**Heavy gantry CNC machining centre**

**Need**
- Service companies that build and overhaul their own field equipment send pump skids and crane frames out for machining, and wait weeks. They want to mill, drill and tap them in-house, one to ten at a time.
- We plan 20 machines a year, at a middle price: buyers compare quotes, but they pay for stiffness.

**Work and tools**
- Table 5,000 × 2,000 mm, carrying 15 t, with 28 mm T-slots for clamps already owned. The spindle reaches the whole top.
- A 200 mm face mill clears both long edges and cuts faces 50 to 900 mm above the table.
- Overhanging work up to 2,400 mm wide passes through.
- Spindle: 450 N m for roughing steel; 5,000 rpm for small tools.
- Rapid traverse: 10 m/min horizontally, 8 m/min vertically.
- Positioning within 0.1 mm over the table's length.
- BT50 holders with P50T studs. At least 20 tools, changed automatically; the largest is 200 mm across, 350 mm long and 15 kg.

**Site**
- Floor 16 × 7 m, plus an operator's aisle; 6 m headroom.
- Machine up to 50 t, on a poured foundation. The erection crane lifts 10 t.
- Supply 380 V, 50 Hz, three-phase, 45 kW.
- Unheated hall, wet cutting, two shifts. Chips leave during cutting, into a skip 1,200 mm high.
- An overhead crane loads the work; the operator must be able to step up to the table.
- ISO 16090-1 and IEC 60204-1 apply.

**Our means**
- A machine-tool builder's usual shop: assembly, grinding, large and small machining, sheet metal, welding and painting. Outside suppliers offer forging, all kinds of casting, extrusion, plastics and rubber moulding, gear cutting, heat treatment, electronics, and drive and hydraulic components.

## Design

**1. Load cases**

- Roughing: 560 N m on a 200 mm cutter gives 560 / 0.1 = 5.6 kN at its edge.
- Table axis: 15 t of work on a table estimated at 6.9 t makes 22 t. Accelerating it at 1 m/s² takes 22 kN, so 28 kN with the cut.
- Vertical axis: the ram with its spindle drive is estimated at 1.6 t, or 15.7 kN.

**2. Move the table, not the gantry**

A travelling gantry would save floor length. But columns, beam, saddle and ram, about 12.7 t with what they carry, would ride on two ways with two drives kept in step. A moving table is heavier when loaded, but one screw on its centre line drives it and the columns stay bolted down. The price is a 13.8 m machine, which the site accepts.

Run fully forward, the table has about 4.66 m of its length ahead of the saddle cover, open to the crane.

**3. A bed that the crane can lift**

The 10.7 m bed is estimated at 15.4 t, too much for a 10 t crane. It is split under the spindle and joined by ten M20 screws and two 20 mm dowels. The middle rail on each side bridges the joint.

Two size 55 roller rails stand 1,200 mm apart, with seven blocks each. Full load averages 22,000 × 9.81 / 14 = 15 kN a block. The bed stands on 54 levelling wedges, 28 of them under the rail walls; the column bases have eight more.

**4. A long screw for the table**

A rack has no whirling limit, but its backlash must be taken out by a second pinion. I choose a ground 80 × 25 ball screw, held at both ends, 5.48 m between bearings.

- At 12 m/min it turns at 480 rpm. With a 72 mm root it whirls near 650 rpm.
- A 63 × 12 screw would need 1,000 rpm and whirl near 520.
- Thrust: 38 N m × 5 × 2π / 0.025 m × 0.85 = 40.6 kN, against 28 kN needed.
- At 100 kN peak the coupling sees 468 N m; it is rated 500.

The screw alone can't hold 0.1 mm over the table: 5 m of it, if free, would grow 0.06 mm per kelvin, or 0.12 mm for 2 K, and stretching it between its bearings offsets only part of that. So a linear scale is screwed under the table and read by the control. Its head stands still on the bed, on a steel post ground to leave a gap of 0.2 mm, and its cable needn't travel. As the table moves by its whole length, the 5,110 mm scale stands out 115 mm behind it, below the walls of the way cover.

The screw has no support between its bearings. Unstretched, it would sag about 3 mm, and at mid travel the nut carries about 1 kN of its weight. This stays open: the nut's life under that side load must be worked out with its maker before release, and travelling supports added if it falls short.

**5. Carrying a spindle 530 mm ahead of the beam**

Saddle and ram, about 3.6 t, hang forward of their rails. One rail lies on the beam's front and one on its top, 860 mm apart in height. Taking all the weight at the spindle, the couple is 35 kN × 0.71 / 0.86 = 29 kN, shared by three blocks on each rail.

The 50 × 16 cross screw runs between the rails. A 22 N m servo through 3:1 gives 22 × 3 × 2π / 0.016 × 0.85 = 22 kN, nearly four times the cutting force.

**6. Ram on box ways**

Roller blocks and rails stand 70 mm high and would take that depth from the ram. A liner and gib take 27 to 38 mm, so the ram can be 420 mm square with 40 mm walls, and the sliding faces add damping.

At full reach the cutter's edge is 1.36 m below the liners. Bending is FL³/3EI = 5,600 × 1.36³ / (3 × 110 GPa × 0.00148 m⁴), about 0.03 mm, before the spindle, the tool, the wall openings and the joints are counted.

Eight PTFE liners are fed with oil. Six gibs taper 1:100, so 15 mm of adjustment takes up 0.15 mm.

Two 40 mm plungers at 60 bar lift 15.1 kN of the 15.7 kN. If pressure fails, the 35 N m motor brake still holds 35 × 3 × 2π / 0.016 = 41 kN at the screw, before losses. This drive also gives 22 kN.

**7. Torque and speed from one spindle**

A 140 N m motor alone can't rough steel at 450 N m. A two-speed gearbox gives 560 N m at 4:1, less losses, and 6,000 rpm at 1:1. The motor stands on top of the ram and the gearbox hangs into it; a long coupling shaft runs down from there.

The cartridge has four 100 mm bore angular-contact bearings in front and two roller bearings behind, with an oil jacket round it to carry off heat. The shaft is 16MnCr5, case-hardened for the taper. A disc-spring stack rated 18 kN holds the tool; a 30 kN hydraulic cylinder releases it.

**8. Tool change beside the table**

A rack on the table would use up clamping space. A 24-pot disc and a swinging arm stand at the far column instead, and the saddle's travel runs out to meet them. A 350 mm tool swings about 10 mm above the housing floor.

**9. Chips, coolant and people**

- Augers in two channels of the bed feed a conveyor that discharges at 1,430 mm.
- Six telescopic stainless boxes cover the ways at each end of the table. Fully stretched, their walls stand 1,050 mm apart; the 1,120 mm boxes still lap 70 mm. Scissor links share out the travel.
- The T-slots run out above the end walls, so nuts slide in and coolant drains.
- Three steps of 197 mm and a tread plate lead to the table. A sliding door with a locking switch closes the way in.

**10. Cables and hoses**

Drive cables climb behind the near column into the beam, and those for the ram and its drive roll in a tray on top of it. Two tubes carry power and encoder leads, and a third the fluids; the brake and signal cables roll beside them. The cables of the table's motor and scale enter the bed from the rear. Stop buttons and the door switch feed one safety relay, which also removes torque from the amplifiers.

**Making it, at 20 a year**

- *Bed, table, columns, beam, saddle, ram:* cast iron in resin sand. Patterns serve every machine, and cores form ribbed boxes without draft. Seats get machining stock, then milling, stress relief and grinding. The ram's ways are induction-hardened.
- *Pillow blocks and nut brackets:* flame-cut C45, bored and ground, which needs no pattern.
- *Caps, lanterns, cartridge:* turned; the cartridge's bearing seats are ground in one holding.
- *Pan, guards, covers, cabinet:* laser-cut sheet, mostly 2 and 3 mm, bent and welded. Edges within reach are broken 0.3 mm.
- *Bought:* rails, screws, linear scale, bearings, motors, gearboxes, changer, magazine, conveyor, augers, hydraulics and control gear.

**Assembly and service**

1. Level, bolt and dowel the bed and column bases; fit the rails, aligned to 0.02 mm a metre, the blocks and the scale's head.
2. Lower in the table drive, then the table with its scale. Its screws go in from above through holes that are then capped.
3. Add columns and beam, then pan and way covers.
4. Hang the saddle; fit its drive and the vertical drive.
5. Set the ram in from the front, close it with two keepers, and draw in the gibs.
6. Raise the bench-built spindle cartridge from below. It comes out the same way, once its hoses, its leads, the coupling shaft's lower hub and eight M12 screws are undone; an opening in the ram reaches the hub.
7. Add gearbox, motor, changer, guards and cabinet.

**Check against the brief**

- *Table, 15 t, T-slots:* met by size, 5,000 × 2,000 mm with eleven 28 mm slots. The 15 t isn't shown yet: deflection under load is to be worked out and tested.
- *Reach:* met. The axis stops exactly at both table ends, so a cutter can't run clear past them. Across, it travels at least 1,250 mm each way; the face mill needs 1,100.
- *Cutting height:* met, 12 to 1,012 mm with a 188 mm long face mill.
- *Work 2,400 mm wide:* met, 2,740 mm between columns and 2,540 between their flanges. At a tool change the ram comes down 1,120 mm from the centre line, so work under it that overhangs further on that side must stay below about 570 mm, or be set 100 mm towards the operator.
- *Torque and speed:* met, 560 N m before gear losses and 6,000 rpm.
- *Rapids:* met, 12 m/min horizontally and 10 vertically.
- *Positioning:* missed in the unheated hall, met by sum only while work and scale are equally warm. The scale errs by up to 0.005 mm a metre, or 0.025 mm over 5 m. Rails aligned to 0.02 mm a metre let the table's yaw add 0.02 × 1.7 = 0.034 mm at its near edge, and its pitch 0.02 × 1.16 = 0.023 mm at the highest cut: 0.082 mm in all. But 1 K between work and scale adds 0.06 mm and makes 0.142 mm, which misses the 0.1 mm allowed. Temperature probes on both, and a correction in the control, must be added; neither is in the design yet. The error in the unheated hall is then to be tested.
- *Tools:* 24 pots, met for ordinary tools. Pots are 112 mm apart, so a 200 mm tool needs empty neighbours; with two such tools, 20 still fit. Spindle, arm and pots are drawn for BT50 with P50T studs. Heavy tools must be spread round the disc: twelve of 15 kg on one side need 480 N m, and the drive is rated 400.
- *Floor and headroom:* met by the machine without its fence, 13.8 × 5.9 m and 5.15 m high with the ram up. The pendant swings about 2 m further into the aisle.
- *Mass and lifts:* met on estimate, 44 t in all and about 8 t for a bed half.
- *Supply:* 45 kW by estimate, which is the whole supply, so not shown. The 37 kW supply module and 4.8 kW of pump, auger and conveyor motors leave about 3 kW for coolers, controls and losses. The load must be summed, and spindle power capped if it is over; then to be measured.
- *Crane loading and step-up:* met for work up to about 4.6 m long, or 5 m if it keeps within 870 mm of the centre line on the far side, where the saddle then waits. Other long work must overhang the table's front end or be slid back under the saddle; buyers are still to be asked if that will do.
- *Chips:* skip height met. The augers sag until their flights ride on the channel floor, so wear over two shifts is to be tested.
- *Life in two shifts:* not shown for rails, screws and spindle bearings; to be calculated from their makers' ratings.
- *Safety standards:* missed by the machine alone. Guards line only part of the two long sides, so the travelling table needs a fence on site; the rest is to be assessed. Without that fence the table could crush someone, so before release it must become part of the delivery, its gates interlocked like the sliding door; the model doesn't have this fence yet, and how it fits the 16 × 7 m floor is to be worked out.
- *Price:* not costed; this must be done for 20 a year before release.
- *Stiffness:* open. Spindle, tool, wall openings, saddle, beam, columns and joints must be added to the ram's 0.03 mm.

design.py (build123d, millimetres) builds the pieces and their assembly, and ends with product, the parts list, where each made piece names the folder of its shop programs. Its other words: bodies: what moves as one, the first standing still; joins: how the copies of a body hold; joints: a tree, each at 0 in the pose drawn; stops: copies that meet at the end of a range; loops: pins that close a linkage; couples: gears, screws, belts and cables; followers: pushed along until they touch; springs: their two ends; cables: drawn only; order: each copy with the way it comes from, and how far; show: about six seconds of the product at work; beside: lies by the product; slings: cloth or cord fast to two bodies; carries: the load of its use; yearly: how many are made in a year; spec: the ratings, loads, sizes and flows of such a product; drives: what moves each axis; tools: tool points with their payload; tolerances: datums, sizes and fits that matter, by piece. Part 1 of 7:

FILE: design.py
"""Fixed-beam gantry machining centre. x runs along the bed, y across it with the operator at -y, z up."""
import math
from collections import namedtuple

from build123d import *


# ---------------------------------------------------------------- sizes
SPINDLE_X = 6690                                # spindle axis, and middle of the bed
X_RANGE, Y_RANGE, Z_RANGE = (-1960, 3040), (-1250, 1330), (-870, 130)  # travels 5000 x 2580 x 1000
WEDGE, WEDGE_H, INNER_WEDGE, FLANGE_H = (180, 120), 50, (130, 610), 50  # wedges under the rails stand aside from the ribs, so that their screws pass the outer ones
ANCHOR, ANCHOR_HOLE, ANCHOR_WASHER, ANCHOR_NUT = (20, 130), 24, (21, 37, 3), (30, 18)  # foundation bolts
BOSS_H, BOSS_D = 2, {14: 24, 16: 28, 20: 36}    # on the castings each screw's head bears on a faced boss; diameters by thread
BED_L, BED_HALF, BED_TOP, BED_FOOT = 10700, 1080, 480, 1200
BED_RIB_PITCH, BED_WALL, CHANNEL_TOP, CHANNEL_FLOOR, TROUGH_HALF, TROUGH_FLOOR = 865, 30, 380, 200, 190, 270
BED_LUG, SHOULDER, RELIEF, COLLAR = 60, 8, 5, 55  # lugs that join the bed; rail shoulders, and the groove at their foot; collars in the ram
RAIL_L, RAIL_W, RAIL_H, RAIL_PITCH, RAIL_HOLES = 3540, 53, 44, 60, 59  # size 55 roller rail
BLOCK_L, BLOCK_W, BLOCK_H, BLOCK_FLANGE, BLOCK_HOLES = 183, 140, 70, 18, (95, 116)  # size 55 flanged block
X_RAIL_Y, X_RAIL_Z, X_BLOCKS, X_BLOCK_PITCH, X_SCREW_Z = 600, 500, 7, 720, 400
X_RAIL_X = SPINDLE_X - RAIL_PITCH / 2           # the bed's joint lies between two screws
TABLE_L, TABLE_W, TABLE_H, TABLE_X = 5000, 2000, 240, 6150
TABLE_Z = X_RAIL_Z + BLOCK_H
PAD_T, TUNNEL_H, NUT_RIB_Y, ACCESS, CAP_T = 40, 140, 180, (23, 25), 5  # pads over the blocks and the nut bracket, the tunnels over them, and the capped holes down to their screws
TABLE_RIB_PITCH, TABLE_RIB, RIB_TAPER, TABLE_FILLET = 380, 30, 60, 12  # small fillets keep the ribs' crossings light
SLOTS, SLOT_PITCH, SLOT_W, SLOT_UNDERCUT, SLOT_NECK, SLOT_DEPTH = 11, 180, 28, 46, 28, 48  # DIN 650 T-slots for M24
AUGER_Y, AUGER_D, AUGER_PITCH, AUGER_SAG = 930, 140, 200, 2  # between its two bearings an auger sags until its flights ride on the channel's floor
AUGER_Z = CHANNEL_FLOOR + AUGER_SAG + AUGER_D / 2
TAIL_BORE, TAIL_RING, TAIL_RING_X, TAIL_BALLS, TAIL_HUB, SET_SCREW, SET_SCREW_X = 25, 34, (-19.8, 14.3), (46, 8), 68, 6, -14.5  # UC205 insert bearing at each auger's tail, from the bed's end
COLUMN_X, COLUMN_Y, COLUMN_L, COLUMN_W, COLUMN_FLANGE, COLUMN_Z = 7220, 1650, 930, 560, (760, 60), 200
COLUMN_MID, COLUMN_BACK = COLUMN_X + COLUMN_L / 2, COLUMN_X + COLUMN_L
BASE_PAD, BASE_L, BASE_OUT, BASE_LUG = BED_HALF + 30, 1210, 2060, 60
BEAM_Z, BEAM_HALF, BEAM_D, BEAM_H, BEAM_STEP = 2160, 2030, 680, 970, 880
BEAM_BACK = COLUMN_X + BEAM_D
LOW_RAIL_Z, TOP_RAIL_X, TOP_RAIL_Z, Y_RAIL_Y, Y_BLOCK_PITCH = 2290, 7400, 3150, 40, 340  # stepped rail seats
Y_SCREW_X, Y_SCREW_Z, Y_NUT_Y, Z_SCREW_X, Z_NUT_Z = 7250, 2670, -330, 7000, 3215
SADDLE_Z, SADDLE_H, SADDLE_HALF, SADDLE_ARM, SADDLE_RIB = 2170, 1130, 450, 810, 1165
SADDLE_BACK = COLUMN_X - BLOCK_H - SPINDLE_X
RAM_HALF, RAM_PLAY, RAM_WALL, RAM_FOOT, RAM_HEAD, NOSE_Z = 210, 0.005, 40, 90, 2365, 1880  # the gibs set the play; heights are from the spindle's gauge line
LINER, GIB, GIB_TAPER, GIB_TRAVEL, KEEPER = (3, 58), (60, 24), 100, 15, (45, 230)  # gibs taper 1:100, so that their travel takes up 0.15 each
WAY, CHEEK, CHEEK_WALL, CHEEK_OUT = RAM_HALF + LINER[0], RAM_HALF + LINER[0] + GIB[1], 300, 380
LINER_AT, GIB_SCREW, OIL_WAY, WAY_PLATE_T, WAY_WIPER_T = 177, 15, (19, 1080), 15, 6  # from the ram's middle; screw and oil port from the ram's face; the oil hole
BALANCE_Y, HEAD_T, GEAR_SPIGOT = 290, 24, 300
NOSE_D, GAUGE_D, TAPER_END_D, NOSE_CIRCLE, KEY_W, KEY_DEPTH, KEY_R = 128.57, 69.85, 40, 101.6, 25.4, 12.5, 50  # ISO 297 size 50 nose
STUD_SEAT, STUD_EDGE, STUD_TOP, STUD_NECK, STUD_HEAD = 101.8, 136.8, 146.8, 17, 23  # MAS 403 P50T pull stud, from the gauge line
TOOL_FLANGE, FLANGE_END, TOOL_GROOVE, GROOVE_Z = 100, -38, (85, 15), -23.2  # MAS 403 BT50 flange, its underside, and its 60 degree groove
TAPER_L, COLLET_D, COLLET_Z, LAND_Z = (GAUGE_D - TAPER_END_D) * 24 / 7, 32, 182, 132  # the land from LAND_Z up keeps the gripper shut
FRONT_BEARING, REAR_BEARING, SPACER_L = (100, 150, 24), (90, 140, 24), 60  # 7020 and N1018
FRONT_SEAT, REAR_SEAT, SPINDLE_L, CARTRIDGE_D, CARTRIDGE = 66, 350, 700, 220, (60, 420)
FRONT_NUT, REAR_NUT = FRONT_SEAT + 4 * FRONT_BEARING[2] + SPACER_L, REAR_SEAT + 2 * REAR_BEARING[2]
PRESS, BEARING_FIT, ENCODER_Z, HUB_Z, DRAWBAR_TIP = 0.03, 0.004, 616, 640, 155  # interference of the press fits, and of the spindle bearings; heights on the spindle
ENCODER_D, ENCODER_GAP, ENCODER_HEAD = 110, 0.15, (44, 28, 22)
STACK, RELEASE_Z, PIN_D, PIN_SLOT, UNCLAMP_H, GEAR_FLANGE, GEAR_OUTPUT = (220, 520), 556, 20, (16, 20.4), 190, 30, 410
RELEASE, PISTON_GAP, PISTON, PISTON_NOSE = 9, 3, (90, 118, 35), (110, 22)  # stroke of the drawbar; oil under its head lifts the piston clear of the turning pin
SENSOR, SENSOR_R = (8, 45), 56.5                # switches in the unclamp cylinder
SEAL_Z, SEAL, GROOVE, OIL_PORTS, PURGE = (118, 392), (212, 5), (4, 6.6), [(-110, 170), (110, 340)], (11, 48)  # O-rings and ports of the oil jacket, and the air port
RAM_WINDOWS = [(640, 220), (Z_NUT_Z - NOSE_Z, 120), (1990, 220)]  # behind the cover, at the shaft's hubs and at the nut bracket
HOOD_Z, HOOD_H, HOOD_HALF, HOOD_FRONT, HOOD_BACK, HOOD_TAIL, TAIL_H = NOSE_Z + RAM_HEAD, 770, 345, -242, 280, 1080, 120
SHROUD_Z, SHROUD_H, SHROUD_FRONT, SHROUD_BACK, SHROUD_CHAMFER = 2270, 1080, -340, 345, 100
PLEAT_X, PLEAT_Z, PLEAT_DEPTH, PLEATS, END_T, END_H = 7070, 3265, 62, 30, 8, 1145
BOXES, BOX_L, BOX_HALF, BOX_STEP, BOX_EAVE, BOX_SKIRT, BOX_SLOPE, BOX_ARCH, SPLASH_T = 6, 1120, 900, 10, 630, 450, 15, 3200, 4
FIXED_WALL_X, FIXED_BOX_L, WALL_T, WALL_Z, WIPER_T, BRACKET, BRACKET_WALL = 1440, 1274, 6, 560, 9, (100, 60, 1600), 8
TABLE_WALL_H = TABLE_Z + TABLE_H - SLOT_DEPTH - 1 - WALL_Z  # the wall on each end of the table stays under the T-slots, so that nuts slide in and coolant runs out
LINK_ARM, LINK_W, LINK_T, LINK_Z, POST, POST_Z = 540, 40, 9, (530.3, 520.7), (30, 60), 540  # scissors under the way covers
PAN_L, PAN_HALF, PAN_TOP, PAN_LOW, PAN_T, PAN_RIM, PAN_LIP, PAN_CHAMFER = 13800, 1650, 770, 260, 3, 55, (1045, 1120), 100
PAN_END_L, PAN_FLOOR_L = 2310, (940, 1756)
UPSTAND, SPOUT_L, SPOUT_Y, DAM_DROP = 40, 50, (830, 1040), 10  # the rear floor drains over the dams into the chip channels
SIDE_COVER, END_COVER = (680, 345, 465, 140), (-1410, 400, 400, 60)  # middle and size of two plates at the pan's near front corner
PAN_MID_L, PAN_REAR_L = (COLUMN_X - 6 - PAN_END_L) / 2, (PAN_L - PAN_END_L - COLUMN_BACK - 4) / 2
LEG, LEG_Z, STUB_TOP, LEG_X, REAR_LEG_X = 40, 70, 210, (1400, 2130, 2860, 4600, 6500), (10000, 12400)
PAN_BRACKET_X, PAN_BRACKET_Z, PAN_BRACKET_T = 700, (140, 370), 6  # two under each guard, from its middle
FLASHING_T, FLASHING_W, FLOOR_FLASHING_L, FLOOR_LAP, COLUMN_GAP = 2, 60, 280, 60, 3  # what keeps the coolant in the pan
FLOOR_SLOPE, FLOOR_RISE = {-1: 6, 1: 2}, {-1: 9, 1: 5}  # floors of the near and far housings, over the pan's rim; a tool 350 long swings clear of the far one
SKIN = 2                                        # sheet of guards and covers
BEND_RELIEF = 1                                 # in a corner where two bends meet
GUARD_L, GUARD_H, GUARD_D, GUARD_X, REAR_GUARD_X, GUARD_RIBS = 1590, 1310, 46, (4000, 4700), 9000, (270, 465, 1175)
GUARD_BAR, GUARD_BAR_Y = (40, 25), 26           # bars in the guard's foot and under the pan's rim
WINDOW, WINDOW_Z = (830, 570), 1590
PANE_T, PANE_LAP, SEAT_T, SEAT_W, EDGE_SEAL, CLAMP_T = 6, 25, 8, 20, 2, 3  # each pane is clamped by its sealed edge in a welded seat
DOOR_L, DOOR_LOW, DOOR_TRAVEL, SILL, SILL_Z, DOOR_BLOCK_X, DOOR_BLOCK = 1580, 510, 1100, (20, 50), 620, 600, (76, 44, 30)
DOOR_Y, GUARD_TOP = -PAN_HALF - SILL[0] - DOOR_BLOCK[2], PAN_TOP + GUARD_H
DOOR_EDGE, DOOR_PLAY, GUIDE, GUIDE_AT, STRIP_T, POCKET = 28, 1.5, (440, 45, 30), (550, 2020), 4, (50, 80, 20)  # what holds the door's top, open and shut
DOOR_LOCK, TONGUE = (190, 40), (14, 3, 40)
NEAR_BAY, FAR_BAY, BAY_LOW = (5900, 7030, 2500), (5500, 7500, 2750), 750  # front, back and outer wall of the side housings
BAY_WINDOW, BAY_WINDOW_X, BAY_WINDOW_Z = (420, 530), (6440, 6960), (1440, 1460)
SURROUND, HOUSING_POST, POST_FOOT, ROOF_TUBE = 135, (50, -1485), (90, 8), (30, 50, 880)  # on the near housing
STEPS_X, STEPS_Y, STEPS_L, STEP_RISE, STEP_RUN, STEP_T = 4700, -2500, 2360, 197, 213, 4
DOORWAY, THRESHOLD_DROP, TOP_STEP_T = (4800, 5895), 120, 6
TREAD, TREAD_AT, TREAD_PITCH = (1140, 560, 6), (5370, -1305, PAN_TOP + SKIN), (95, 60)  # its holes also let a driver down to the pan's screws
CABINET_X, CABINET_Y, CABINET_L, CABINET_D, PLINTH_Z, CABINET_Z, CABINET_H, DOOR_SPLIT = 8990, -2180, 1370, 480, 170, 420, 1370, 110
PANEL_Y, BOARD, BOARD_AT, BOARD_SEATS = 440, (160, 100, 1.6), (400, 560), [(x, y) for x in (-75, 0, 75) for y in (-45, 45)]
PANEL_T, PANEL_SEATS = 5, [(x, y) for x in (-610, 610) for y in (90, 685, 1280)]
CHANNELS, INLET, EDGE_ROW = (-58, -34, 14, 38), 64, 42  # terminals of the relay board
DOOR_D, HINGE_X, DOOR_SWING, ISOLATOR, LATCH = 20, CABINET_L / 2 + 8, 110, (-520, 560), (DOOR_SPLIT - 50, 600)
CABINET_FLANGE, CABINET_BAR, MULLION_W, DOOR_LAP, GASKET_W, GASKET_SQUEEZE, CAM_T = 40, 25, 60, 15, 12, 2, 4  # the frame that the doors seal on
CAM_Z = -DOOR_D - CABINET_BAR - 0.04
COOLER, COOLER_AT, STAY, STAY_AT = (400, 950, 200), (260, 850), (80, 50, 6), (-1885, 1140)  # the stay ties the cabinet to the column
ARM_ROOT, ARM_Z, ARM_L, ARM_TUBE, ARM_WALL, ARM_ANGLE, ARM_RANGE, DROP_D = (7740, -1940), 3360, 2490, 80, 5, 188, (-5, 85), 60
PENDANT_Z, PENDANT_W, PENDANT_H, PENDANT_D, PENDANT_KINK, PENDANT_TILT, PENDANT_TOP = 1860, 500, 590, 150, 270, 15, 8
DECK_Z, DECK_D, DECK_Y, DECK_T, DECK_GUSSETS = 2810, 600, (-1830, 2090), 6, (-1450, -870, -290, 290, 870, 1450, 1950)
DECK_L, RAILING_H, RAILING_TUBE, BALUSTER_D = (DECK_Y[1] - DECK_Y[0]) / 2, 1110, 30, 25
LADDER_X, LADDER_W, STILE, RUNGS, RUNG_PITCH, GATE_L, GATE_H = 320, 500, (30, 60), 10, 280, 405, 550  # only its head stands above the beam
TRAY_X, TRAY_Y, TRAY_W, TRAY_H, TRAY_L = 7700, 800, 180, 60, 1500  # where the saddle's energy tubes roll
RAILING_BEND, FOOT_BAR, NUT = 75, (60, 8), (16, 8.4)
CHANGER_Z, CHANGER_H, CHANGER_ARM, PLUNGE, MAGAZINE_Z, MAGAZINE_D, MAGAZINE_L = 1380, 500, 400, 165, 1835, 970, 250
POTS, POT_CIRCLE, POT_D, POT_L, POT_OFFSET, POT_PIVOT, POT_GAUGE = 24, 860, (96, 60), (100, 160), 50, 120, 132  # a pot's pivot: inside its axis, out from the drum's back, and behind its gauge line
CHANGER_Y = Y_RANGE[1] + CHANGER_ARM            # the spindle at the end of its travel and the tipped pot stand at the two ends of the arm
MAGAZINE_Y, CHANGE_Z = CHANGER_Y + CHANGER_ARM + POT_OFFSET - POT_PIVOT, MAGAZINE_Z - POT_CIRCLE / 2 + POT_OFFSET - POT_GAUGE
JAW_Z, JAW, JAW_PLAY, JAW_KEY = CHANGE_Z + GROOVE_Z - CHANGER_Z, (-26, 9), 0.2, 22  # the arm's jaws, about the holder's groove
JAW_KEY_END = FLANGE_END - GROOVE_Z + 1         # the key ends within the BT50 flange, since an arbor's neck stands out beyond the slot's floor
FINGER_AT, FINGER_W, FINGER_L, FINGER_Z, FINGER_STROKE, FINGER_SPRING = (CHANGER_ARM - 48.6, -32), 16, 60, (-16, 4), 13, (14, 2, 60)
TANK_X, TANK_Y, TANK_Z, CONVEYOR_X, CONVEYOR_W, CONVEYOR_SLOPE, CONVEYOR_TOP = (540, 1316), (-1330, 2000), (40, 185), 1130, 360, 55, (2830, 1750)
LID, MANIFOLD, DAM_GAP = (400, 320, 8), (120, 70, 80), 40  # the pump's lid; junction blocks of the hoses; from the bed's end to the auger's hub
SERVO, SERVO_SPIGOT, SERVO_CIRCLE, SERVO_SHAFT, GEARBOX_L = 176, 114.3, 200, 35, 130
CORE_HOLES, RISER_Y, Y_GLAND_X, ARM_GLAND = [580 * k for k in range(-3, 4)], -170, 7410, 260  # cable ways
HEAD_GLANDS, HOOD_GLANDS, LID_GLAND, SIGNAL_GLAND = [(x, y) for y in (150, -150) for x in (-150, 150)], [(50, 150), (140, 80)], (60, -395), (-10, 150)
GLANDS, GLAND_Y, CORD_HOLE = (-400, 0, 400, 200), 250, (20, 200)  # in the floors of cabinet and pendant
FOOT_T, BUFFER_L, OVERRUN, STRETCH = 45, 25, 10, 0.5  # feet of the pillow blocks; buffers beyond the software limits; room to stretch a screw
SWITCH, TRIP, DOG, X_DOG, Y_DOG_X, DOOR_SWITCH = (50, 26, 16), 5, (40, 25, 70), (360, -525), 7486, (13, 1950)  # a dog reaches its switch TRIP beyond the limit
SCALE, SCALE_AT, SCALE_LINE, SCALE_HEAD, SCALE_GAP = (5110, 44, 20), (60, 697), 11, (48, 24, 24), 0.2  # under the table; its screws and its track lie SCALE_LINE to either side of its middle
SCALE_POST = (110, 40, TABLE_Z - SCALE[2] - SCALE_HEAD[2] - BED_TOP)  # stands on the rear bed, clear of the joint

# Sheets whose cut edges a hand can meet, with their thickness. They are too large to tumble: their blanks go through a belt and brush deburring machine
EDGE_BREAK, FINGER_HOLE = 0.3, 19
DEBURRED = {name: t for t, names in (
    (SKIN, ("Hood", "Hood roof", "Ram cover", "Saddle cover", "Saddle lid", "Motor cover", "Motor cover side", "Pendant", "Pendant side", "Pendant back", "Door", "Window guard", "Rear guard",
            "Threshold", "Cabinet", "Wide cabinet door", "Narrow cabinet door", *(f"Cover box {k + 1}" for k in range(BOXES)))),
    (PAN_T, ("Near housing", "Near housing roof", "Near housing floor", "Far housing", "Far housing floor", "Window surround", "Cabinet roof", "Cabinet floor", "Plinth half", "Cable tray", "Tank half",
             "Pan left end", "Pan right end", "Pan left side", "Pan right side", "Pan middle side", "Pan rear side", "Pan front floor", "Pan rear floor", "Pan side cover", "Pan end cover", "Column apron", "Chute")),
    (WALL_T, ("Cover end", f"Cover wall {BOXES}")), (END_T, ("Near end plate", "Far end plate")), (CLAMP_T, ("Guard pane frame", "Housing pane frame")), (SPLASH_T, ("Splash plate",)), (LID[2], ("Tank lid",)),
    (STEP_T, ("Step", "Steps side", "Steps back")), (TOP_STEP_T, ("Top step",)), (TREAD[2], ("Tread plate", "Tread gusset")), (DECK_T, ("Walkway", "Walkway gusset")),
    (PENDANT_TOP, ("Pendant top",)), (STAY[2], ("Cabinet stay",)), (PAN_BRACKET_T, ("Pan bracket",)), (POST_FOOT[1], ("Post foot",))) for name in names}
FILED = ("Corner post", "Housing post", "Roof tube", "Ladder stile", "Pan leg", "Housing leg", "Stub leg")  # sawn ends that lie open are broken by hand
OPEN_CASTINGS = {"Column base": 500, "Column": 30, "Saddle": 250}  # from what length an edge counts as long; a hand gets at the pockets of these three
CASTINGS = dict.fromkeys(("Front bed", "Rear bed", "Table", "Beam", "Ram"), 500) | OPEN_CASTINGS

# One set of drive pieces for the table, and a lighter one that saddle and ram share
Drive = namedtuple("Drive", "screw bearing seal block half height nut circle lock lantern long shaft")
HEAVY = Drive(screw=80, bearing=(60, 120, 20), seal=100, block=139, half=100, height=110, nut=(125, 179, 21, 28), circle=145, lock=90, lantern=(122, 160), long=150, shaft=40)
LIGHT = Drive(screw=50, bearing=(40, 90, 20), seal=70, block=69, half=85, height=95, nut=(75, 79, 31, 20), circle=93, lock=62, lantern=(92, 130), long=130, shaft=32)
Feed = namedtuple("Feed", "drive size at travel lead ratio motor reach")


def frame(origin, z=(0, 0, 1), x=(1, 0, 0)):
    """A place, by its origin and the directions of its z and x."""
    return Location(Plane(origin, x_dir=x, z_dir=z))


# Each feed's frame lies in the middle of its nut bracket: z points to the motor, -y to the pillow blocks' seat.
FEEDS = {
    "X": Feed(HEAVY, "Heavy", frame((TABLE_X, 0, X_SCREW_Z), (1, 0, 0), (0, 1, 0)), X_RANGE, 25, 5, 340, TABLE_Z - X_SCREW_Z),
    "Y": Feed(LIGHT, "Light", frame((Y_SCREW_X, Y_NUT_Y, Y_SCREW_Z), (0, -1, 0), (0, 0, 1)), (-Y_RANGE[1], -Y_RANGE[0]), 16, 3, 260, Y_SCREW_X - SPINDLE_X - SADDLE_BACK),
    "Z": Feed(LIGHT, "Light", frame((Z_SCREW_X, 0, Z_NUT_Z), (0, 0, 1), (0, 1, 0)), Z_RANGE, 16, 3, 320, Z_SCREW_X - SPINDLE_X - RAM_HALF),
}
XP, XN, YP, YN, UP, DOWN = (1, 0, 0), (-1, 0, 0), (0, 1, 0), (0, -1, 0), (0, 0, 1), (0, 0, -1)
BOTH = (-1, 1)
HALF_TURN = Rot(0, 0, 180)


def about(size, middle=0):
    return middle - size / 2, middle + size / 2


def spread(count, pitch, middle=0):
    return [middle + pitch * (k - (count - 1) / 2) for k in range(count)]


def circle(count, d, z, start=0):
    return [(d / 2 * math.cos(a), d / 2 * math.sin(a), z) for a in (math.radians(start + 360 * k / count) for k in range(count))]


def tan(degrees):
    return math.tan(math.radians(degrees))


def block_faces(feed):
    """Where the two pillow blocks face the nut, along the feed's z."""
    _, seat, tail, flange = feed.drive.nut
    return feed.travel[0] - seat / 2 - tail - BUFFER_L - OVERRUN, feed.travel[1] + seat / 2 + flange + BUFFER_L + OVERRUN


def feed_ends(feed):
    """Frames on the inner faces of the pillow blocks, z pointing outward: the far end, then the motor's."""
    far, near = block_faces(feed)
    return feed.at * Pos(0, 0, far) * Rot(0, 180, 0), feed.at * Pos(0, 0, near)


def pillow_x(side):
    """From the bed's middle to that of the table drive's front (-1) or rear (1) pillow block."""
    return (feed_ends(FEEDS["X"])[side > 0] * Pos(0, 0, HEAVY.block / 2)).position.X - SPINDLE_X


def bearing_seat(drive):
    return drive.block - 6 - 2 * drive.bearing[2]


def clamp_heights(drive):
    """The two clamp screws of a coupling, measured from the gearbox's face."""
    return 42 - drive.long, -24


def wall_x(side):
    """The six walls of the front (-1) or rear (1) way cover, measured from the pan's front in the front cover's sense."""
    table = SPINDLE_X - side * (TABLE_X - SPINDLE_X) - TABLE_L / 2
    return [FIXED_WALL_X + (table - FIXED_WALL_X) * k / (BOXES - 1) for k in range(BOXES)]


def cover_frame(side):
    return Location() if side < 0 else Pos(2 * SPINDLE_X, 0, 0) * HALF_TURN


def link_place(side, hand, k):
    """Two links, of hand 0 and 1, cross under wall k; the +x end of each is pinned to the next link of its hand."""
    walls = wall_x(side)
    angle = math.degrees(math.acos((walls[1] - walls[0]) / 2 / LINK_ARM))
    return cover_frame(side) * Pos(walls[k] - WALL_T - POST[0] / 2, 0, LINK_Z[(k + hand) % 2]) * Rot(0, 0, angle * (-1) ** (k + hand))


def bed_at(x):
    """The bed's section at a distance from its middle."""
    return "Front bed" if x < 0 else "Rear bed"


def cheek(z):
    """From the ram's axis to the sloping seats of the gibs, at a height in the saddle."""
    return CHEEK + z / GIB_TAPER


def bay_floor(bay, sense):
    """A housing's floor, where it passes over the pan's skirt."""
    return Pos(bay[0], sense * PAN_HALF, PAN_TOP + FLOOR_RISE[sense]) * Rot(sense * FLOOR_SLOPE[sense], 0, 0)


def up_floor(y, sense):
    """How far up a housing's floor a distance from the bed's middle lies."""
    return (y - PAN_HALF) / math.cos(math.radians(FLOOR_SLOPE[sense]))


# ---------------------------------------------------------------- where each copy stands
BED, TABLE, BEAM = Pos(SPINDLE_X, 0, 0), Pos(TABLE_X, 0, TABLE_Z), Pos(COLUMN_X, 0, BEAM_Z)
SADDLE, RAM, HOOD = Pos(SPINDLE_X, 0, SADDLE_Z), Pos(SPINDLE_X, 0, NOSE_Z), Pos(SPINDLE_X, 0, HOOD_Z)
PISTON_Z, PURGE_PORT = RELEASE_Z + PIN_D / 2 + PISTON_GAP, Rot(0, 0, PURGE[0]) * frame((100, 0, PURGE[1]), XP, UP)
SIDES = (HALF_TURN, Location())                 # a piece drawn for the far side, turned to the near one
COLUMNS = [Pos(COLUMN_MID, s * COLUMN_Y, COLUMN_Z) for s in BOTH]
BASES = [Pos(COLUMN_MID, 0, 0) * side * Pos(0, BASE_PAD, WEDGE_H) for side in SIDES]
BED_FEET = [(x, s * (BED_HALF + BED_FOOT) / 2) for x in sorted(a * (k * BED_RIB_PITCH or 250) for a in BOTH for k in range(7)) if abs(SPINDLE_X + x - COLUMN_MID) > BASE_L / 2 for s in BOTH]
BASE_FEET = [(s * (BASE_L / 2 - 55), y - BASE_PAD) for y in (COLUMN_Y - COLUMN_W / 2, BASE_OUT - 110) for s in BOTH]
ANCHORS = [BED * Pos(x, y, 0) for x, y in BED_FEET] + [b * Pos(x, y, -WEDGE_H) for b in BASES for x, y in BASE_FEET]
BLOCK_SEATS = [(a * BLOCK_HOLES[0] / 2, b * BLOCK_HOLES[1] / 2) for a in BOTH for b in BOTH]
NUT_SEATS = (-70, -36, 36, 70)                  # screws along the X nut bracket; its dowels are in the middle
TABLE_HOLES = ([(x + a, s * X_RAIL_Y + b) for s in BOTH for x in spread(X_BLOCKS, X_BLOCK_PITCH) for a, b in BLOCK_SEATS], [(x, s * NUT_RIB_Y) for s in BOTH for x in (0, *NUT_SEATS)])
TABLE_HOLES = [[(x, y, TABLE_H - SLOT_DEPTH * (abs(math.remainder(y, SLOT_PITCH)) < SLOT_W / 2)) for x, y in spots] for spots in TABLE_HOLES]  # on a land, or in a slot's floor
GIB_ANGLE = math.degrees(math.atan(1 / GIB_TAPER))
# The ram's eight ways, y pointing out of its face: two at the back, two in front, and two on each side
SLIDEWAYS = [Rot(0, 0, angle) * Pos(s * LINER_AT, RAM_HALF, 0) for angle in (-90, 90, 180, 0) for s in BOTH]
WAY_PLATES = [SADDLE * end * side * Pos(0, RAM_HALF, 0) for end in (Pos(0, 0, SADDLE_H), Rot(0, 180, 0)) for side in SIDES]
# With the spindle oriented, they see the release pin clamped and released, and the piston if it is not home
SENSORS = [Rot(0, 0, angle) * frame((SENSOR_R, 0, z), XP, UP) for angle, z in ((90, RELEASE_Z + (PIN_D - SENSOR[0]) / 2), (-90, RELEASE_Z - RELEASE - (PIN_D - SENSOR[0]) / 2), (180, PISTON_Z - 6))]
LOW_RAIL, TOP_RAIL = frame((COLUMN_X, 0, LOW_RAIL_Z), XN, YP), frame((TOP_RAIL_X, 0, TOP_RAIL_Z), UP, YP)
GUARDS = [Pos(GUARD_X[0], -PAN_HALF, PAN_TOP), Pos(GUARD_X[1], PAN_HALF, PAN_TOP) * HALF_TURN]
REAR_GUARDS = [Pos(REAR_GUARD_X, PAN_HALF, PAN_TOP) * HALF_TURN]
DOOR, SILL_AT = Pos(GUARD_X[0], DOOR_Y, DOOR_LOW), frame((GUARD_X[0] + DOOR_TRAVEL / 2, -PAN_HALF, SILL_Z), YN)
DOOR_RAIL_L = DOOR_TRAVEL + 2 * DOOR_BLOCK_X + DOOR_BLOCK[0]
CABINET = Pos(CABINET_X, CABINET_Y, CABINET_Z)
PANEL = CABINET * frame((0, PANEL_Y, 0), YN)    # the mounting plate's face: x along the cabinet, y up
ARM = Pos(*ARM_ROOT, ARM_Z) * Rot(0, 0, ARM_ANGLE)
PENDANT = ARM * Pos(ARM_L, 0, PENDANT_Z - ARM_Z) * Rot(0, 0, 180 - ARM_ANGLE)  # x points out of its face
KEY_SLOPE = Pos(PENDANT_D / 2, 0, -PENDANT_KINK) * Rot(0, -PENDANT_TILT, 0)
DECK = Pos(BEAM_BACK, 0, DECK_Z)
Railing = namedtuple("Railing", "long balusters seats at")
RAILINGS = {"Long": Railing(1740, 6, spread(4, 488), DECK * Pos(DECK_D - 45, -880, DECK_T) * Rot(0, 0, 90)),
            "Far": Railing(1890, 7, spread(4, 488, 35), DECK * Pos(DECK_D - 45, 1045, DECK_T) * Rot(0, 0, 90)),
            "End": Railing(LADDER_W, 2, spread(2, 320), DECK * Pos(290, DECK_Y[0] + 35, DECK_T))}
LADDER = Pos(BEAM_BACK + LADDER_X, DECK_Y[1] + STILE[1] / 2, 0)
GATE = LADDER * Pos(STILE[0] + 20 - LADDER_W / 2, 0, DECK_Z + DECK_T + RAILING_H - GATE_H - 10)
CHAINS = [(side, hand) for side in BOTH for hand in range(2)]
HINGES = [CABINET * Pos(s * HINGE_X, -DOOR_D, z) * Rot(0, 90 + 90 * s, 0) for s in BOTH for z in (250, CABINET_H - 250)]
PUMP = Pos(TANK_X[0] + LID[0] / 2, TANK_Y[1] - LID[1] / 2, TANK_Z[1] + LID[2])
CHANGER, MAGAZINE = Pos(SPINDLE_X, CHANGER_Y, CHANGER_Z), frame((SPINDLE_X, MAGAZINE_Y, MAGAZINE_Z), YP)
MOUNT_L, MOUNT_Y, MOUNT_Z = COLUMN_X - SPINDLE_X - 170, CHANGER_Y + 40, CHANGER_Z + CHANGER_H / 2
POT_SEATS = [Rot(0, 0, 360 * k / POTS) * Pos(0, POT_CIRCLE / 2 - POT_OFFSET, POT_PIVOT) for k in range(POTS)]  # the first is the lowest
PAN_ENDS = [Location(), Pos(PAN_L, 0, 0) * HALF_TURN]
LEG_Y = PAN_HALF - PAN_T - LEG / 2
LEGS = [Pos(x, s * LEG_Y, LEG_Z) for x in LEG_X + REAR_LEG_X for s in BOTH]
BAY_LEGS = [Pos(x, s * (bay[2] - PAN_T - LEG / 2), LEG_Z) for s, bay, xs in ((-1, NEAR_BAY, (5945, 6580)), (1, FAR_BAY, (5700, 7300))) for x in xs]
STUBS = [Pos(CABINET_X + a * (CABINET_L / 2 - 70), CABINET_Y + y, LEG_Z) for a in BOTH for y in (PAN_T + LEG / 2, CABINET_D - PAN_T - LEG / 2)]
STUBS += [Pos(x, y, LEG_Z) for x in (TANK_X[0] + 100, TANK_X[1] - 100) for y in (TANK_Y[0] - LEG / 2, TANK_Y[1] + LEG / 2)]
AUGERS = [frame((SPINDLE_X + BED_L / 2, s * AUGER_Y, AUGER_Z), XP, YP) for s in BOTH]
AUGER_TAILS = [Pos(SPINDLE_X - BED_L / 2, s * AUGER_Y, AUGER_Z) for s in BOTH]
SET_SCREWS = [Rot(s * 60, 0, 0) * Pos(SET_SCREW_X, 0, TAIL_BORE / 2) for s in BOTH]  # where they bear on an auger's journal
# Control gear on the mounting plate: width, height, depth, and its places
GEAR = {"Supply module": ((150, 380, 270), [(-520, 1050)]), "Spindle amplifier": ((150, 380, 270), [(-350, 1050)]),
        "Servo amplifier": ((90, 380, 270), [(x, 1050) for x in spread(3, 110, -100)]), "Control unit": ((120, 380, 170), [(200, 1050)]),
        "Power supply": ((110, 200, 125), [(420, 1050)]), "Main breaker": ((105, 165, 90), [ISOLATOR]), "Contactor": ((75, 130, 130), [(-400, 560)]),
        "Starter contactor": ((45, 90, 100), [(-325, 560), (-270, 560)]), "Motor starters": ((360, 110, 100), [(-50, 560)]), "Safety relay": ((135, 110, 115), [(220, 560)]),
        "Line reactor": ((240, 200, 150), [(-450, 220)]), "Terminal strip": ((600, 70, 55), [(150, 220)])}

PLACES = {
    "Front bed": [BED], "Rear bed": [BED], "Table": [TABLE], "Column base": BASES, "Column": COLUMNS, "Beam": [BEAM], "Saddle": [SADDLE], "Ram": [RAM],
    "Levelling wedge": ANCHORS, "Foundation bolt": ANCHORS, "Foundation washer": [a * Pos(0, 0, WEDGE_H + FLANGE_H) for a in ANCHORS],
    "Foundation nut": [a * Pos(0, 0, WEDGE_H + FLANGE_H + ANCHOR_WASHER[2]) for a in ANCHORS],
    "Inner wedge": [BED * Pos(a * abs(k * BED_RIB_PITCH - INNER_WEDGE[0]), 0, 0) * side * Pos(0, INNER_WEDGE[1], 0) for a in BOTH for k in range(7) for side in SIDES],
    **{name: [TABLE * Pos(*at) for at in spots] for name, spots in zip(("Block cap", "Bracket cap"), TABLE_HOLES)},
    "Rail": [Pos(x, s * X_RAIL_Y, X_RAIL_Z) for s in BOTH for x in spread(3, RAIL_L, X_RAIL_X)] + [r * Pos(Y_RAIL_Y, 0, 0) for r in (LOW_RAIL, TOP_RAIL)],
    "X block": [Pos(x, s * X_RAIL_Y, X_RAIL_Z) for s in BOTH for x in spread(X_BLOCKS, X_BLOCK_PITCH, TABLE_X)],
    "Y block": [r * Pos(y, 0, 0) for r in (LOW_RAIL, TOP_RAIL) for y in spread(3, Y_BLOCK_PITCH)],
    "Keeper": [SADDLE * Pos(-CHEEK, 0, 0) * Rot(0, -GIB_ANGLE, 0) * Pos(-KEEPER[0] / 2, s * (CHEEK_OUT - 3 - KEEPER[1] / 2), SADDLE_H / 2) * Rot(90 - 90 * s, 0, 0) for s in BOTH],
    "Gib": [SADDLE * way for way in SLIDEWAYS[2:]], "Way liner": [SADDLE * way for way in SLIDEWAYS], "Way plate": WAY_PLATES, "Way wiper": [plate * Pos(0, 0, WAY_PLATE_T) for plate in WAY_PLATES],
    "Oil fitting": [SADDLE * way * Pos(OIL_WAY[0], GIB_SCREW, SADDLE_H - GIB_TRAVEL * (k > 1)) for k, way in enumerate(SLIDEWAYS)],
    "Oil distributor": [SADDLE * Pos(330, s * 152, SADDLE_H) for s in BOTH],
    "Balance cylinder": [SADDLE * Pos(0, s * BALANCE_Y, SADDLE_H) for s in BOTH], "Balance plunger": [HOOD * Pos(0, s * BALANCE_Y, 0) for s in BOTH],
    "Ram cover": [RAM * Pos(-RAM_HALF, 0, RAM_FOOT)], "Head plate": [HOOD],
    "Spindle shaft": [RAM], "Cartridge": [RAM], "Nose cap": [RAM], "Drawbar": [RAM], "Gripper": [RAM], "Face mill": [RAM],
    "Spring stack": [RAM * Pos(0, 0, STACK[0])], "Release pin": [RAM * frame((0, 0, RELEASE_Z), YP)],
    "Drive key": [RAM * side * Pos(KEY_R, 0, 0) for side in SIDES],
    "Inner spacer": [RAM * Pos(0, 0, FRONT_SEAT + 2 * FRONT_BEARING[2])], "Outer spacer": [RAM * Pos(0, 0, FRONT_SEAT + 2 * FRONT_BEARING[2])],
    "Front lock nut": [RAM * Pos(0, 0, FRONT_NUT)], "Rear lock nut": [RAM * Pos(0, 0, REAR_NUT)], "Unclamp cylinder": [RAM * Pos(0, 0, CARTRIDGE[1])],
    "Encoder ring": [RAM * Pos(0, 0, ENCODER_Z)], "Encoder head": [RAM * Pos(0, (ENCODER_D + ENCODER_HEAD[1]) / 2 + ENCODER_GAP, CARTRIDGE[1] + UNCLAMP_H)],
    "Drawbar switch": [RAM * sensor for sensor in SENSORS], "Junction box": [HOOD * Pos(-130, 280, HEAD_T)],
    "Drive shaft": [RAM * Pos(0, 0, HUB_Z)], "Unclamp piston": [RAM * Pos(0, 0, PISTON_Z)], "Jacket seal": [RAM * Pos(0, 0, z) for z in SEAL_Z],
    "Oil elbow": [RAM * frame((RAM_HALF - RAM_PLAY, y, z), XP, UP) for y, z in OIL_PORTS], "Purge fitting": [RAM * PURGE_PORT], "Coolant bar": [RAM * Pos(180, 0, RAM_FOOT)],
    "Manifold": [frame((COLUMN_BACK, 1790, 600), XP, YP), Pos(SPINDLE_X + 580, -330, TOP_RAIL_Z + BLOCK_H + 50), HOOD * Pos(HOOD_GLANDS[1][0], 275, HEAD_T)],
    "Hood": [HOOD], "Hood roof": [HOOD * Pos(0, 0, HOOD_H)], "Hood strut": [HOOD * Pos(520, s * (HOOD_HALF - SKIN - 20), 370) * Rot(0, 40, 0) for s in BOTH],
    "Saddle cover": [Pos(SPINDLE_X, 0, SHROUD_Z)], "Saddle lid": [Pos(SPINDLE_X, 0, SHROUD_Z + SHROUD_H)],
    "Bellows": [Pos(PLEAT_X, s * (BEAM_HALF + SADDLE_HALF) / 2, PLEAT_Z) for s in BOTH],
    "Near end plate": [BEAM * Pos(0, -BEAM_HALF, 0)], "Far end plate": [BEAM * Pos(0, BEAM_HALF, 0)],
    "Motor cover": [Pos(Y_SCREW_X + 40, -BEAM_HALF - END_T, Y_SCREW_Z)],
    "Motor cover side": [Pos(Y_SCREW_X + 40 + s * 151, -BEAM_HALF - END_T, Y_SCREW_Z) for s in BOTH],
    "Cable tray": [Pos(TRAY_X, TRAY_Y, BEAM_Z + BEAM_STEP)], "Cable bracket": [SADDLE * Pos(TRAY_X - SPINDLE_X, 0, SADDLE_RIB)],
    "Overtravel switch": [Pos(TABLE_X + X_DOG[0] + end + s * (DOG[0] / 2 + TRIP), X_DOG[1], BED_TOP) for s, end in zip(BOTH, X_RANGE)]
                         + [frame((Y_DOG_X, end + s * (DOG[0] / 2 + TRIP), BEAM_Z + BEAM_H), UP, YP) for s, end in zip(BOTH, Y_RANGE)]
                         + [frame((Z_SCREW_X + LIGHT.height, 0, Z_NUT_Z + end + s * (LIGHT.nut[1] / 2 + TRIP)), XN, UP) for s, end in zip(BOTH, Z_RANGE)],  # these sense the nut bracket
    "Limit dog": [TABLE * Pos(*X_DOG, 0), frame((Y_DOG_X, 0, TOP_RAIL_Z + BLOCK_H), UP, YP)],
    "Table scale": [TABLE * Pos(*SCALE_AT, 0)], "Scale post": [BED * Pos(SCALE_AT[0], SCALE_AT[1] + SCALE_LINE, BED_TOP)],
    "Scale head": [BED * Pos(SCALE_AT[0], SCALE_AT[1] + SCALE_LINE, BED_TOP + SCALE_POST[2])],
    "Cover bracket": [cover_frame(side) * Pos(FIXED_WALL_X - FIXED_BOX_L + BRACKET[2] / 2, s * (BOX_HALF - (BOXES - 1) * BOX_STEP - SKIN - BRACKET[0] / 2), BED_TOP + BRACKET[1] / 2) for side in BOTH for s in BOTH],
    "Cover end": [cover_frame(side) * Pos(FIXED_WALL_X - FIXED_BOX_L, 0, WALL_Z) for side in BOTH],
    "Splash plate": [cover_frame(side) * Pos(wall_x(side)[-1] - BOX_L + 20, 0, WALL_Z) for side in BOTH],
    "Cover shoe": [cover_frame(side) * Pos(x - WALL_T, s * X_RAIL_Y, WALL_Z) for side in BOTH for x in wall_x(side)[:-1] for s in BOTH],
    "Scissor post": [cover_frame(side) * Pos(x - WALL_T - POST[0] / 2, 0, POST_Z) for side in BOTH for k, x in enumerate(wall_x(side))],
    "First link": [link_place(*chain, 0) for chain in CHAINS], "Last link": [link_place(*chain, BOXES - 1) for chain in CHAINS],
    "Scissor link": [link_place(*chain, k) for chain in CHAINS for k in range(1, BOXES - 1)],
    "Knee screw": [link_place(side, hand, k) * (Pos(LINK_ARM, 0, LINK_T) if (k + hand) % 2 else Pos(LINK_ARM, 0, 0) * Rot(180, 0, 0)) for side, hand in CHAINS for k in range(BOXES - 1)],
    "Chute": [Pos(SPINDLE_X - BED_L / 2, s * (AUGER_Y - 15), CHANNEL_FLOOR) for s in BOTH],
    "Auger": AUGERS, "Auger motor": AUGERS, "Auger motor shaft": AUGERS,
    "Auger tail bearing": [tail * Rot(90 - 90 * s, 0, 0) for s, tail in zip(BOTH, AUGER_TAILS)], "Auger tail bearing inner": AUGER_TAILS,
    "Set screw, thread lock": [tail * tip * Pos(0, 0, SET_SCREW) for tail in AUGER_TAILS for tip in SET_SCREWS],
    "Pan left end": PAN_ENDS, "Pan right end": PAN_ENDS,
    "Pan left side": [Pos(PAN_END_L / 2, PAN_HALF, 0), Pos(PAN_L - PAN_END_L / 2, -PAN_HALF, 0) * HALF_TURN],
    "Pan right side": [Pos(PAN_END_L / 2, -PAN_HALF, 0), Pos(PAN_L - PAN_END_L / 2, PAN_HALF, 0) * HALF_TURN],
    "Pan middle side": [Pos(x, 0, 0) * side * Pos(0, PAN_HALF, 0) for side in SIDES for x in spread(2, PAN_MID_L, PAN_END_L + PAN_MID_L)],
    "Pan rear side": [Pos(x, 0, 0) * side * Pos(0, PAN_HALF, 0) for side in SIDES for x in spread(2, PAN_REAR_L, PAN_L - PAN_END_L - PAN_REAR_L)],
    "Column apron": [Pos(COLUMN_MID, 0, 0) * side * Pos(0, PAN_HALF, 0) for side in SIDES],
    "Pan front floor": [Pos(PAN_T + PAN_FLOOR_L[0] / 2, 0, CHANNEL_TOP)], "Pan rear floor": [Pos(PAN_L - PAN_T - PAN_FLOOR_L[1] / 2, 0, CHANNEL_TOP)],
    "Pan leg": LEGS, "Housing leg": BAY_LEGS, "Stub leg": STUBS, "Levelling foot": [leg * Pos(0, 0, -LEG_Z) for leg in LEGS + BAY_LEGS + STUBS],
    "Tank half": [Pos(sum(TANK_X) / 2, sum(TANK_Y) / 2, TANK_Z[0]) * side for side in SIDES], "Chip conveyor": [Pos(CONVEYOR_X, 0, TANK_Z[0] + PAN_T)],
    "Conveyor motor": [Pos(CONVEYOR_X, CONVEYOR_TOP[0] + 130, CONVEYOR_TOP[1])], "Coolant pump": [PUMP], "Tank lid": [PUMP],
    "Window guard": GUARDS, "Rear guard": REAR_GUARDS,
    "Guard foot": [g * Pos(0, GUARD_BAR_Y, SKIN) for g in GUARDS + REAR_GUARDS], "Rim bar": [g * Pos(0, GUARD_BAR_Y, -PAN_T - GUARD_BAR[1]) for g in GUARDS + REAR_GUARDS],
    "Guard post": [g * Pos(s * (GUARD_L / 2 - 60), SKIN + 20, SKIN + GUARD_BAR[1]) for g in GUARDS + REAR_GUARDS for s in BOTH],
    "Guard rib": [g * Pos(0, SKIN + 10, z) for g in GUARDS + REAR_GUARDS for z in GUARD_RIBS],
    "Corner post": [Pos(x - GUARD_L / 2 - 25, s * (PAN_HALF - 50), PAN_TOP + GUARD_H / 2) for x, s in zip(GUARD_X, BOTH)],
    "Guard pane": [g * Pos(0, SKIN, WINDOW_Z - PAN_TOP) for g in GUARDS] + [DOOR * Pos(0, 0, WINDOW_Z - DOOR_LOW)],
    "Door": [DOOR], "Door handle": [DOOR * frame((DOOR_L / 2 - 170, -SKIN, 1010), YN, UP)], "Door sill": [SILL_AT], "Door rail": [SILL_AT * Pos(0, 0, SILL[0])],
    "Door block": [SILL_AT * Pos(s * DOOR_BLOCK_X - DOOR_TRAVEL / 2, 0, SILL[0]) for s in BOTH],
    "Door buffer": [SILL_AT * Pos(s * (DOOR_RAIL_L / 2 + 10), 0, SILL[0]) for s in BOTH],
    "Door guide": [GUARDS[0] * Pos(GUIDE_AT[0], -GUIDE[1] / 2, GUIDE_AT[1] - PAN_TOP)], "Guide strip": [GUARDS[0] * Pos(GUIDE_AT[0], -GUIDE[1], GUIDE_AT[1] - PAN_TOP)],
    "Door pocket": [frame((NEAR_BAY[0], DOOR_Y + DOOR_SWITCH[0], GUIDE_AT[1]), XN, UP)],
    "Door switch": [frame((NEAR_BAY[0] + PAN_T, DOOR_Y + DOOR_SWITCH[0], DOOR_SWITCH[1]), XP, UP)], "Door actuator": [DOOR * frame((DOOR_L / 2, DOOR_SWITCH[0], DOOR_SWITCH[1] - DOOR_LOW), XP, UP)],
    "Near housing": [Pos(NEAR_BAY[0], -NEAR_BAY[2], 0)], "Near housing roof": [Pos(NEAR_BAY[0], -NEAR_BAY[2], GUARD_TOP)],
    "Near housing floor": [bay_floor(NEAR_BAY, -1)],
    "Far housing": [Pos(FAR_BAY[0], FAR_BAY[2], 0)], "Far housing floor": [bay_floor(FAR_BAY, 1)],
    "Floor flashing": [bay_floor(bay, s) * Pos(COLUMN_X - bay[0], s * up_floor(COLUMN_Y + COLUMN_W / 2, s) / 2, PAN_T) for bay, s in zip((NEAR_BAY, FAR_BAY), BOTH)]
                      + [bay_floor(FAR_BAY, 1) * Pos(FAR_BAY[1] - FAR_BAY[0] - PAN_T - FLOOR_FLASHING_L / 2, up_floor(COLUMN_Y + COLUMN_W / 2, 1) + 0.5, PAN_T) * Rot(0, 0, -90)],
    "Column flashing": [Pos(COLUMN_MID, 0, 0) * side * Pos(0, PAN_HALF, 0) for side in SIDES],
    "Seam flashing": [Pos(x, 0, 0) * side * Pos(0, PAN_HALF, 0) for side in SIDES for x in (PAN_END_L, PAN_L - PAN_END_L)],
    "Pan bracket": [g * HALF_TURN * Pos(s * PAN_BRACKET_X, BED_HALF - PAN_HALF, -PAN_TOP) for g in GUARDS + REAR_GUARDS for s in BOTH],
    "Pan side cover": [Pos(SIDE_COVER[0], -PAN_HALF, SIDE_COVER[1])], "Pan end cover": [Pos(0, *END_COVER[:2])],
    "Threshold": [Pos(DOORWAY[0], -PAN_HALF, PAN_TOP)], "Top step": [Pos(DOORWAY[0], STEPS_Y + 3 * STEP_RUN + STEP_T, 3 * STEP_RISE)],
    "Tread plate": [Pos(*TREAD_AT)], "Tread gusset": [Pos(x, 0, 0) for x in spread(3, 5 * TREAD_PITCH[0], TREAD_AT[0])],
    "Housing post": [Pos(NEAR_BAY[0] - HOUSING_POST[0] / 2, HOUSING_POST[1], TREAD_AT[2] + POST_FOOT[1])], "Post foot": [Pos(NEAR_BAY[0] - POST_FOOT[0] / 2, HOUSING_POST[1], TREAD_AT[2])],

    "Roof tube": [Pos(NEAR_BAY[0] + ROOF_TUBE[0] / 2, 20 - NEAR_BAY[2], GUARD_TOP + PAN_T + ROOF_TUBE[1] / 2)], "Window surround": [Pos(BAY_WINDOW_X[0], -NEAR_BAY[2], BAY_WINDOW_Z[0])],
    "Housing pane": [Pos(BAY_WINDOW_X[0], PAN_T - NEAR_BAY[2], BAY_WINDOW_Z[0]), Pos(BAY_WINDOW_X[1], FAR_BAY[2] - PAN_T, BAY_WINDOW_Z[1]) * HALF_TURN],
    "Step": [Pos(STEPS_X, STEPS_Y + k * STEP_RUN, k * STEP_RISE) for k in range(3)], "Steps back": [Pos(STEPS_X, STEPS_Y + 3 * STEP_RUN, 0)],
    "Steps side": [Pos(STEPS_X + s * (STEPS_L - STEP_T) / 2, STEPS_Y, 0) for s in BOTH],
    "Walkway": [DECK * Pos(0, y, 0) for y in spread(2, DECK_L, sum(DECK_Y) / 2)], "Walkway gusset": [DECK * Pos(0, y, 0) for y in DECK_GUSSETS],
    **{f"{kind} {piece}": [r.at] for kind, r in RAILINGS.items() for piece in ("railing", "foot bar")},
    "Baluster": [r.at * Pos(x, 0, FOOT_BAR[1]) for r in RAILINGS.values() for x in spread(r.balusters, r.long // (r.balusters + 1) - 4)],
    "Ladder stile": [LADDER * Pos(x, 0, 0) for x in about(LADDER_W - STILE[0])], "Gate": [GATE], "Gate hinge": [GATE],
    "Ladder rung": [LADDER * Pos(0, 0, DECK_Z + DECK_T - RAILING_TUBE / 2 - k * RUNG_PITCH) for k in range(RUNGS)],
    "Changer mount": [Pos(COLUMN_X - MOUNT_L / 2, MOUNT_Y, MOUNT_Z)],
    "Mount plate": [Pos(COLUMN_X - MOUNT_L / 2, MOUNT_Y, MOUNT_Z) * side * Pos(MOUNT_L / 2, 0, 0) for side in SIDES],
    "Tool changer": [CHANGER], "Changer sleeve": [CHANGER], "Changer arm": [CHANGER], "Magazine": [MAGAZINE], "Magazine disc": [MAGAZINE],
    "Tool pot": [MAGAZINE * seat for seat in POT_SEATS], **{piece: [CHANGER * side * Pos(*FINGER_AT, JAW_Z) for side in SIDES] for piece in ("Changer finger", "Finger spring")},
    "Cabinet": [CABINET], "Cabinet roof": [CABINET * Pos(0, 0, CABINET_H)], "Cabinet floor": [CABINET],
    "Plinth half": [Pos(CABINET_X, CABINET_Y + CABINET_D / 2, PLINTH_Z) * side for side in SIDES],
    "Wide cabinet door": [CABINET], "Narrow cabinet door": [CABINET], "Mounting plate": [PANEL],
    "Wide door gasket": [CABINET], "Narrow door gasket": [CABINET], "Mullion": [CABINET * Pos(DOOR_SPLIT, 0, CABINET_H / 2)], "Cabinet rail": [CABINET * Pos(0, 0, z) for z in (0, CABINET_H - CABINET_BAR)],
    "Plate post": [PANEL * Pos(x, y, -PANEL_T) for x, y in PANEL_SEATS], "Cabinet hinge": HINGES, "Hinge leaf": HINGES,
    **{piece: [CABINET * frame((LATCH[0], -DOOR_D, LATCH[1]), YN)] for piece in ("Cabinet latch", "Latch handle", "Latch cam")},
    "Isolator handle": [CABINET * frame((ISOLATOR[0], -DOOR_D, ISOLATOR[1]), YN)],
    "Cabinet cooler": [CABINET * frame((CABINET_L / 2, *COOLER_AT), XP, YP)], "Cabinet stay": [Pos(COLUMN_BACK, *STAY_AT)], "Earth lug": [frame((COLUMN_BACK, -1880, 330), XP, DOWN)],
    "Earth stud": [CABINET * frame((s * (CABINET_L / 2 - SKIN), 120, 330), (-s, 0, 0), UP) for s in BOTH] + [CABINET * frame((s * 580, SKIN - DOOR_D, 200), YP) for s in BOTH],
    "Relay board": [PANEL * Pos(*BOARD_AT, 10)], "Board spacer": [PANEL * Pos(*BOARD_AT) * Pos(*seat) for seat in BOARD_SEATS],
    **{name: [PANEL * Pos(x, y, 0) for x, y in spots] for name, (_, spots) in GEAR.items()},
    "Transformer": [Pos(11220, -1960, 0)], "Hydraulic pack": [Pos(8900, 2000, 0)], "Oil cooler": [Pos(9600, 2000, 0)],
    "Lubricator": [frame((7850, COLUMN_Y + COLUMN_W / 2, 1300), YP, XN)], "Air unit": [frame((7850, COLUMN_Y + COLUMN_W / 2, 850), YP, XN)],
    "Arm swivel": [Pos(*ARM_ROOT, BEAM_Z + BEAM_STEP)], "Arm socket": [ARM], "Pendant arm": [ARM], "Arm plug": [ARM * Pos(ARM_L + 50, 0, 0)],
    "Drop tube": [PENDANT * Pos(0, 0, PENDANT_TOP)], "Pendant top": [PENDANT], "Pendant": [PENDANT], "Pendant back": [PENDANT * Pos(-PENDANT_D / 2, 0, 0)],
    "Pendant strip": [PENDANT * Pos(SKIN - PENDANT_D / 2, 0, z) for z in (-18, 18 - PENDANT_H)],
    "Pendant side": [PENDANT * Pos(0, s * (PENDANT_W - SKIN) / 2, 0) for s in BOTH],
    "Screen": [PENDANT * frame((PENDANT_D / 2, 0, -135), XP, YP)], "Keyboard": [PENDANT * KEY_SLOPE * frame((0, 0, -160), XP, YP)],
    "Cabinet grommet": [CABINET * Pos(x, GLAND_Y, 0) for x in GLANDS], "Head grommet": [HOOD * Pos(x, y, HEAD_T) for x, y in HEAD_GLANDS],
    "Hood grommet": [HOOD * frame((x, HOOD_HALF, z), YP) for x, z in HOOD_GLANDS], "Lid grommet": [Pos(SPINDLE_X, 0, SHROUD_Z + SHROUD_H) * Pos(*LID_GLAND), HOOD * frame((SIGNAL_GLAND[0], HOOD_HALF, SIGNAL_GLAND[1]), YP)],
    "End grommet": [frame((Y_GLAND_X, -BEAM_HALF - END_T, Y_SCREW_Z), YN)], "Arm grommet": [ARM * Pos(ARM_GLAND, 0, ARM_TUBE / 2)], "Pendant grommet": [PENDANT * frame((0, 0, -SKIN), DOWN)], "Cord grommet": [PENDANT * frame((*CORD_HOLE, -PENDANT_H), DOWN)],
    "Stop button": [PENDANT * KEY_SLOPE * frame((8, -160, -160), XP, YP)], "Handwheel": [PENDANT * frame((20, PENDANT_W / 2, -400), YP, XN)],
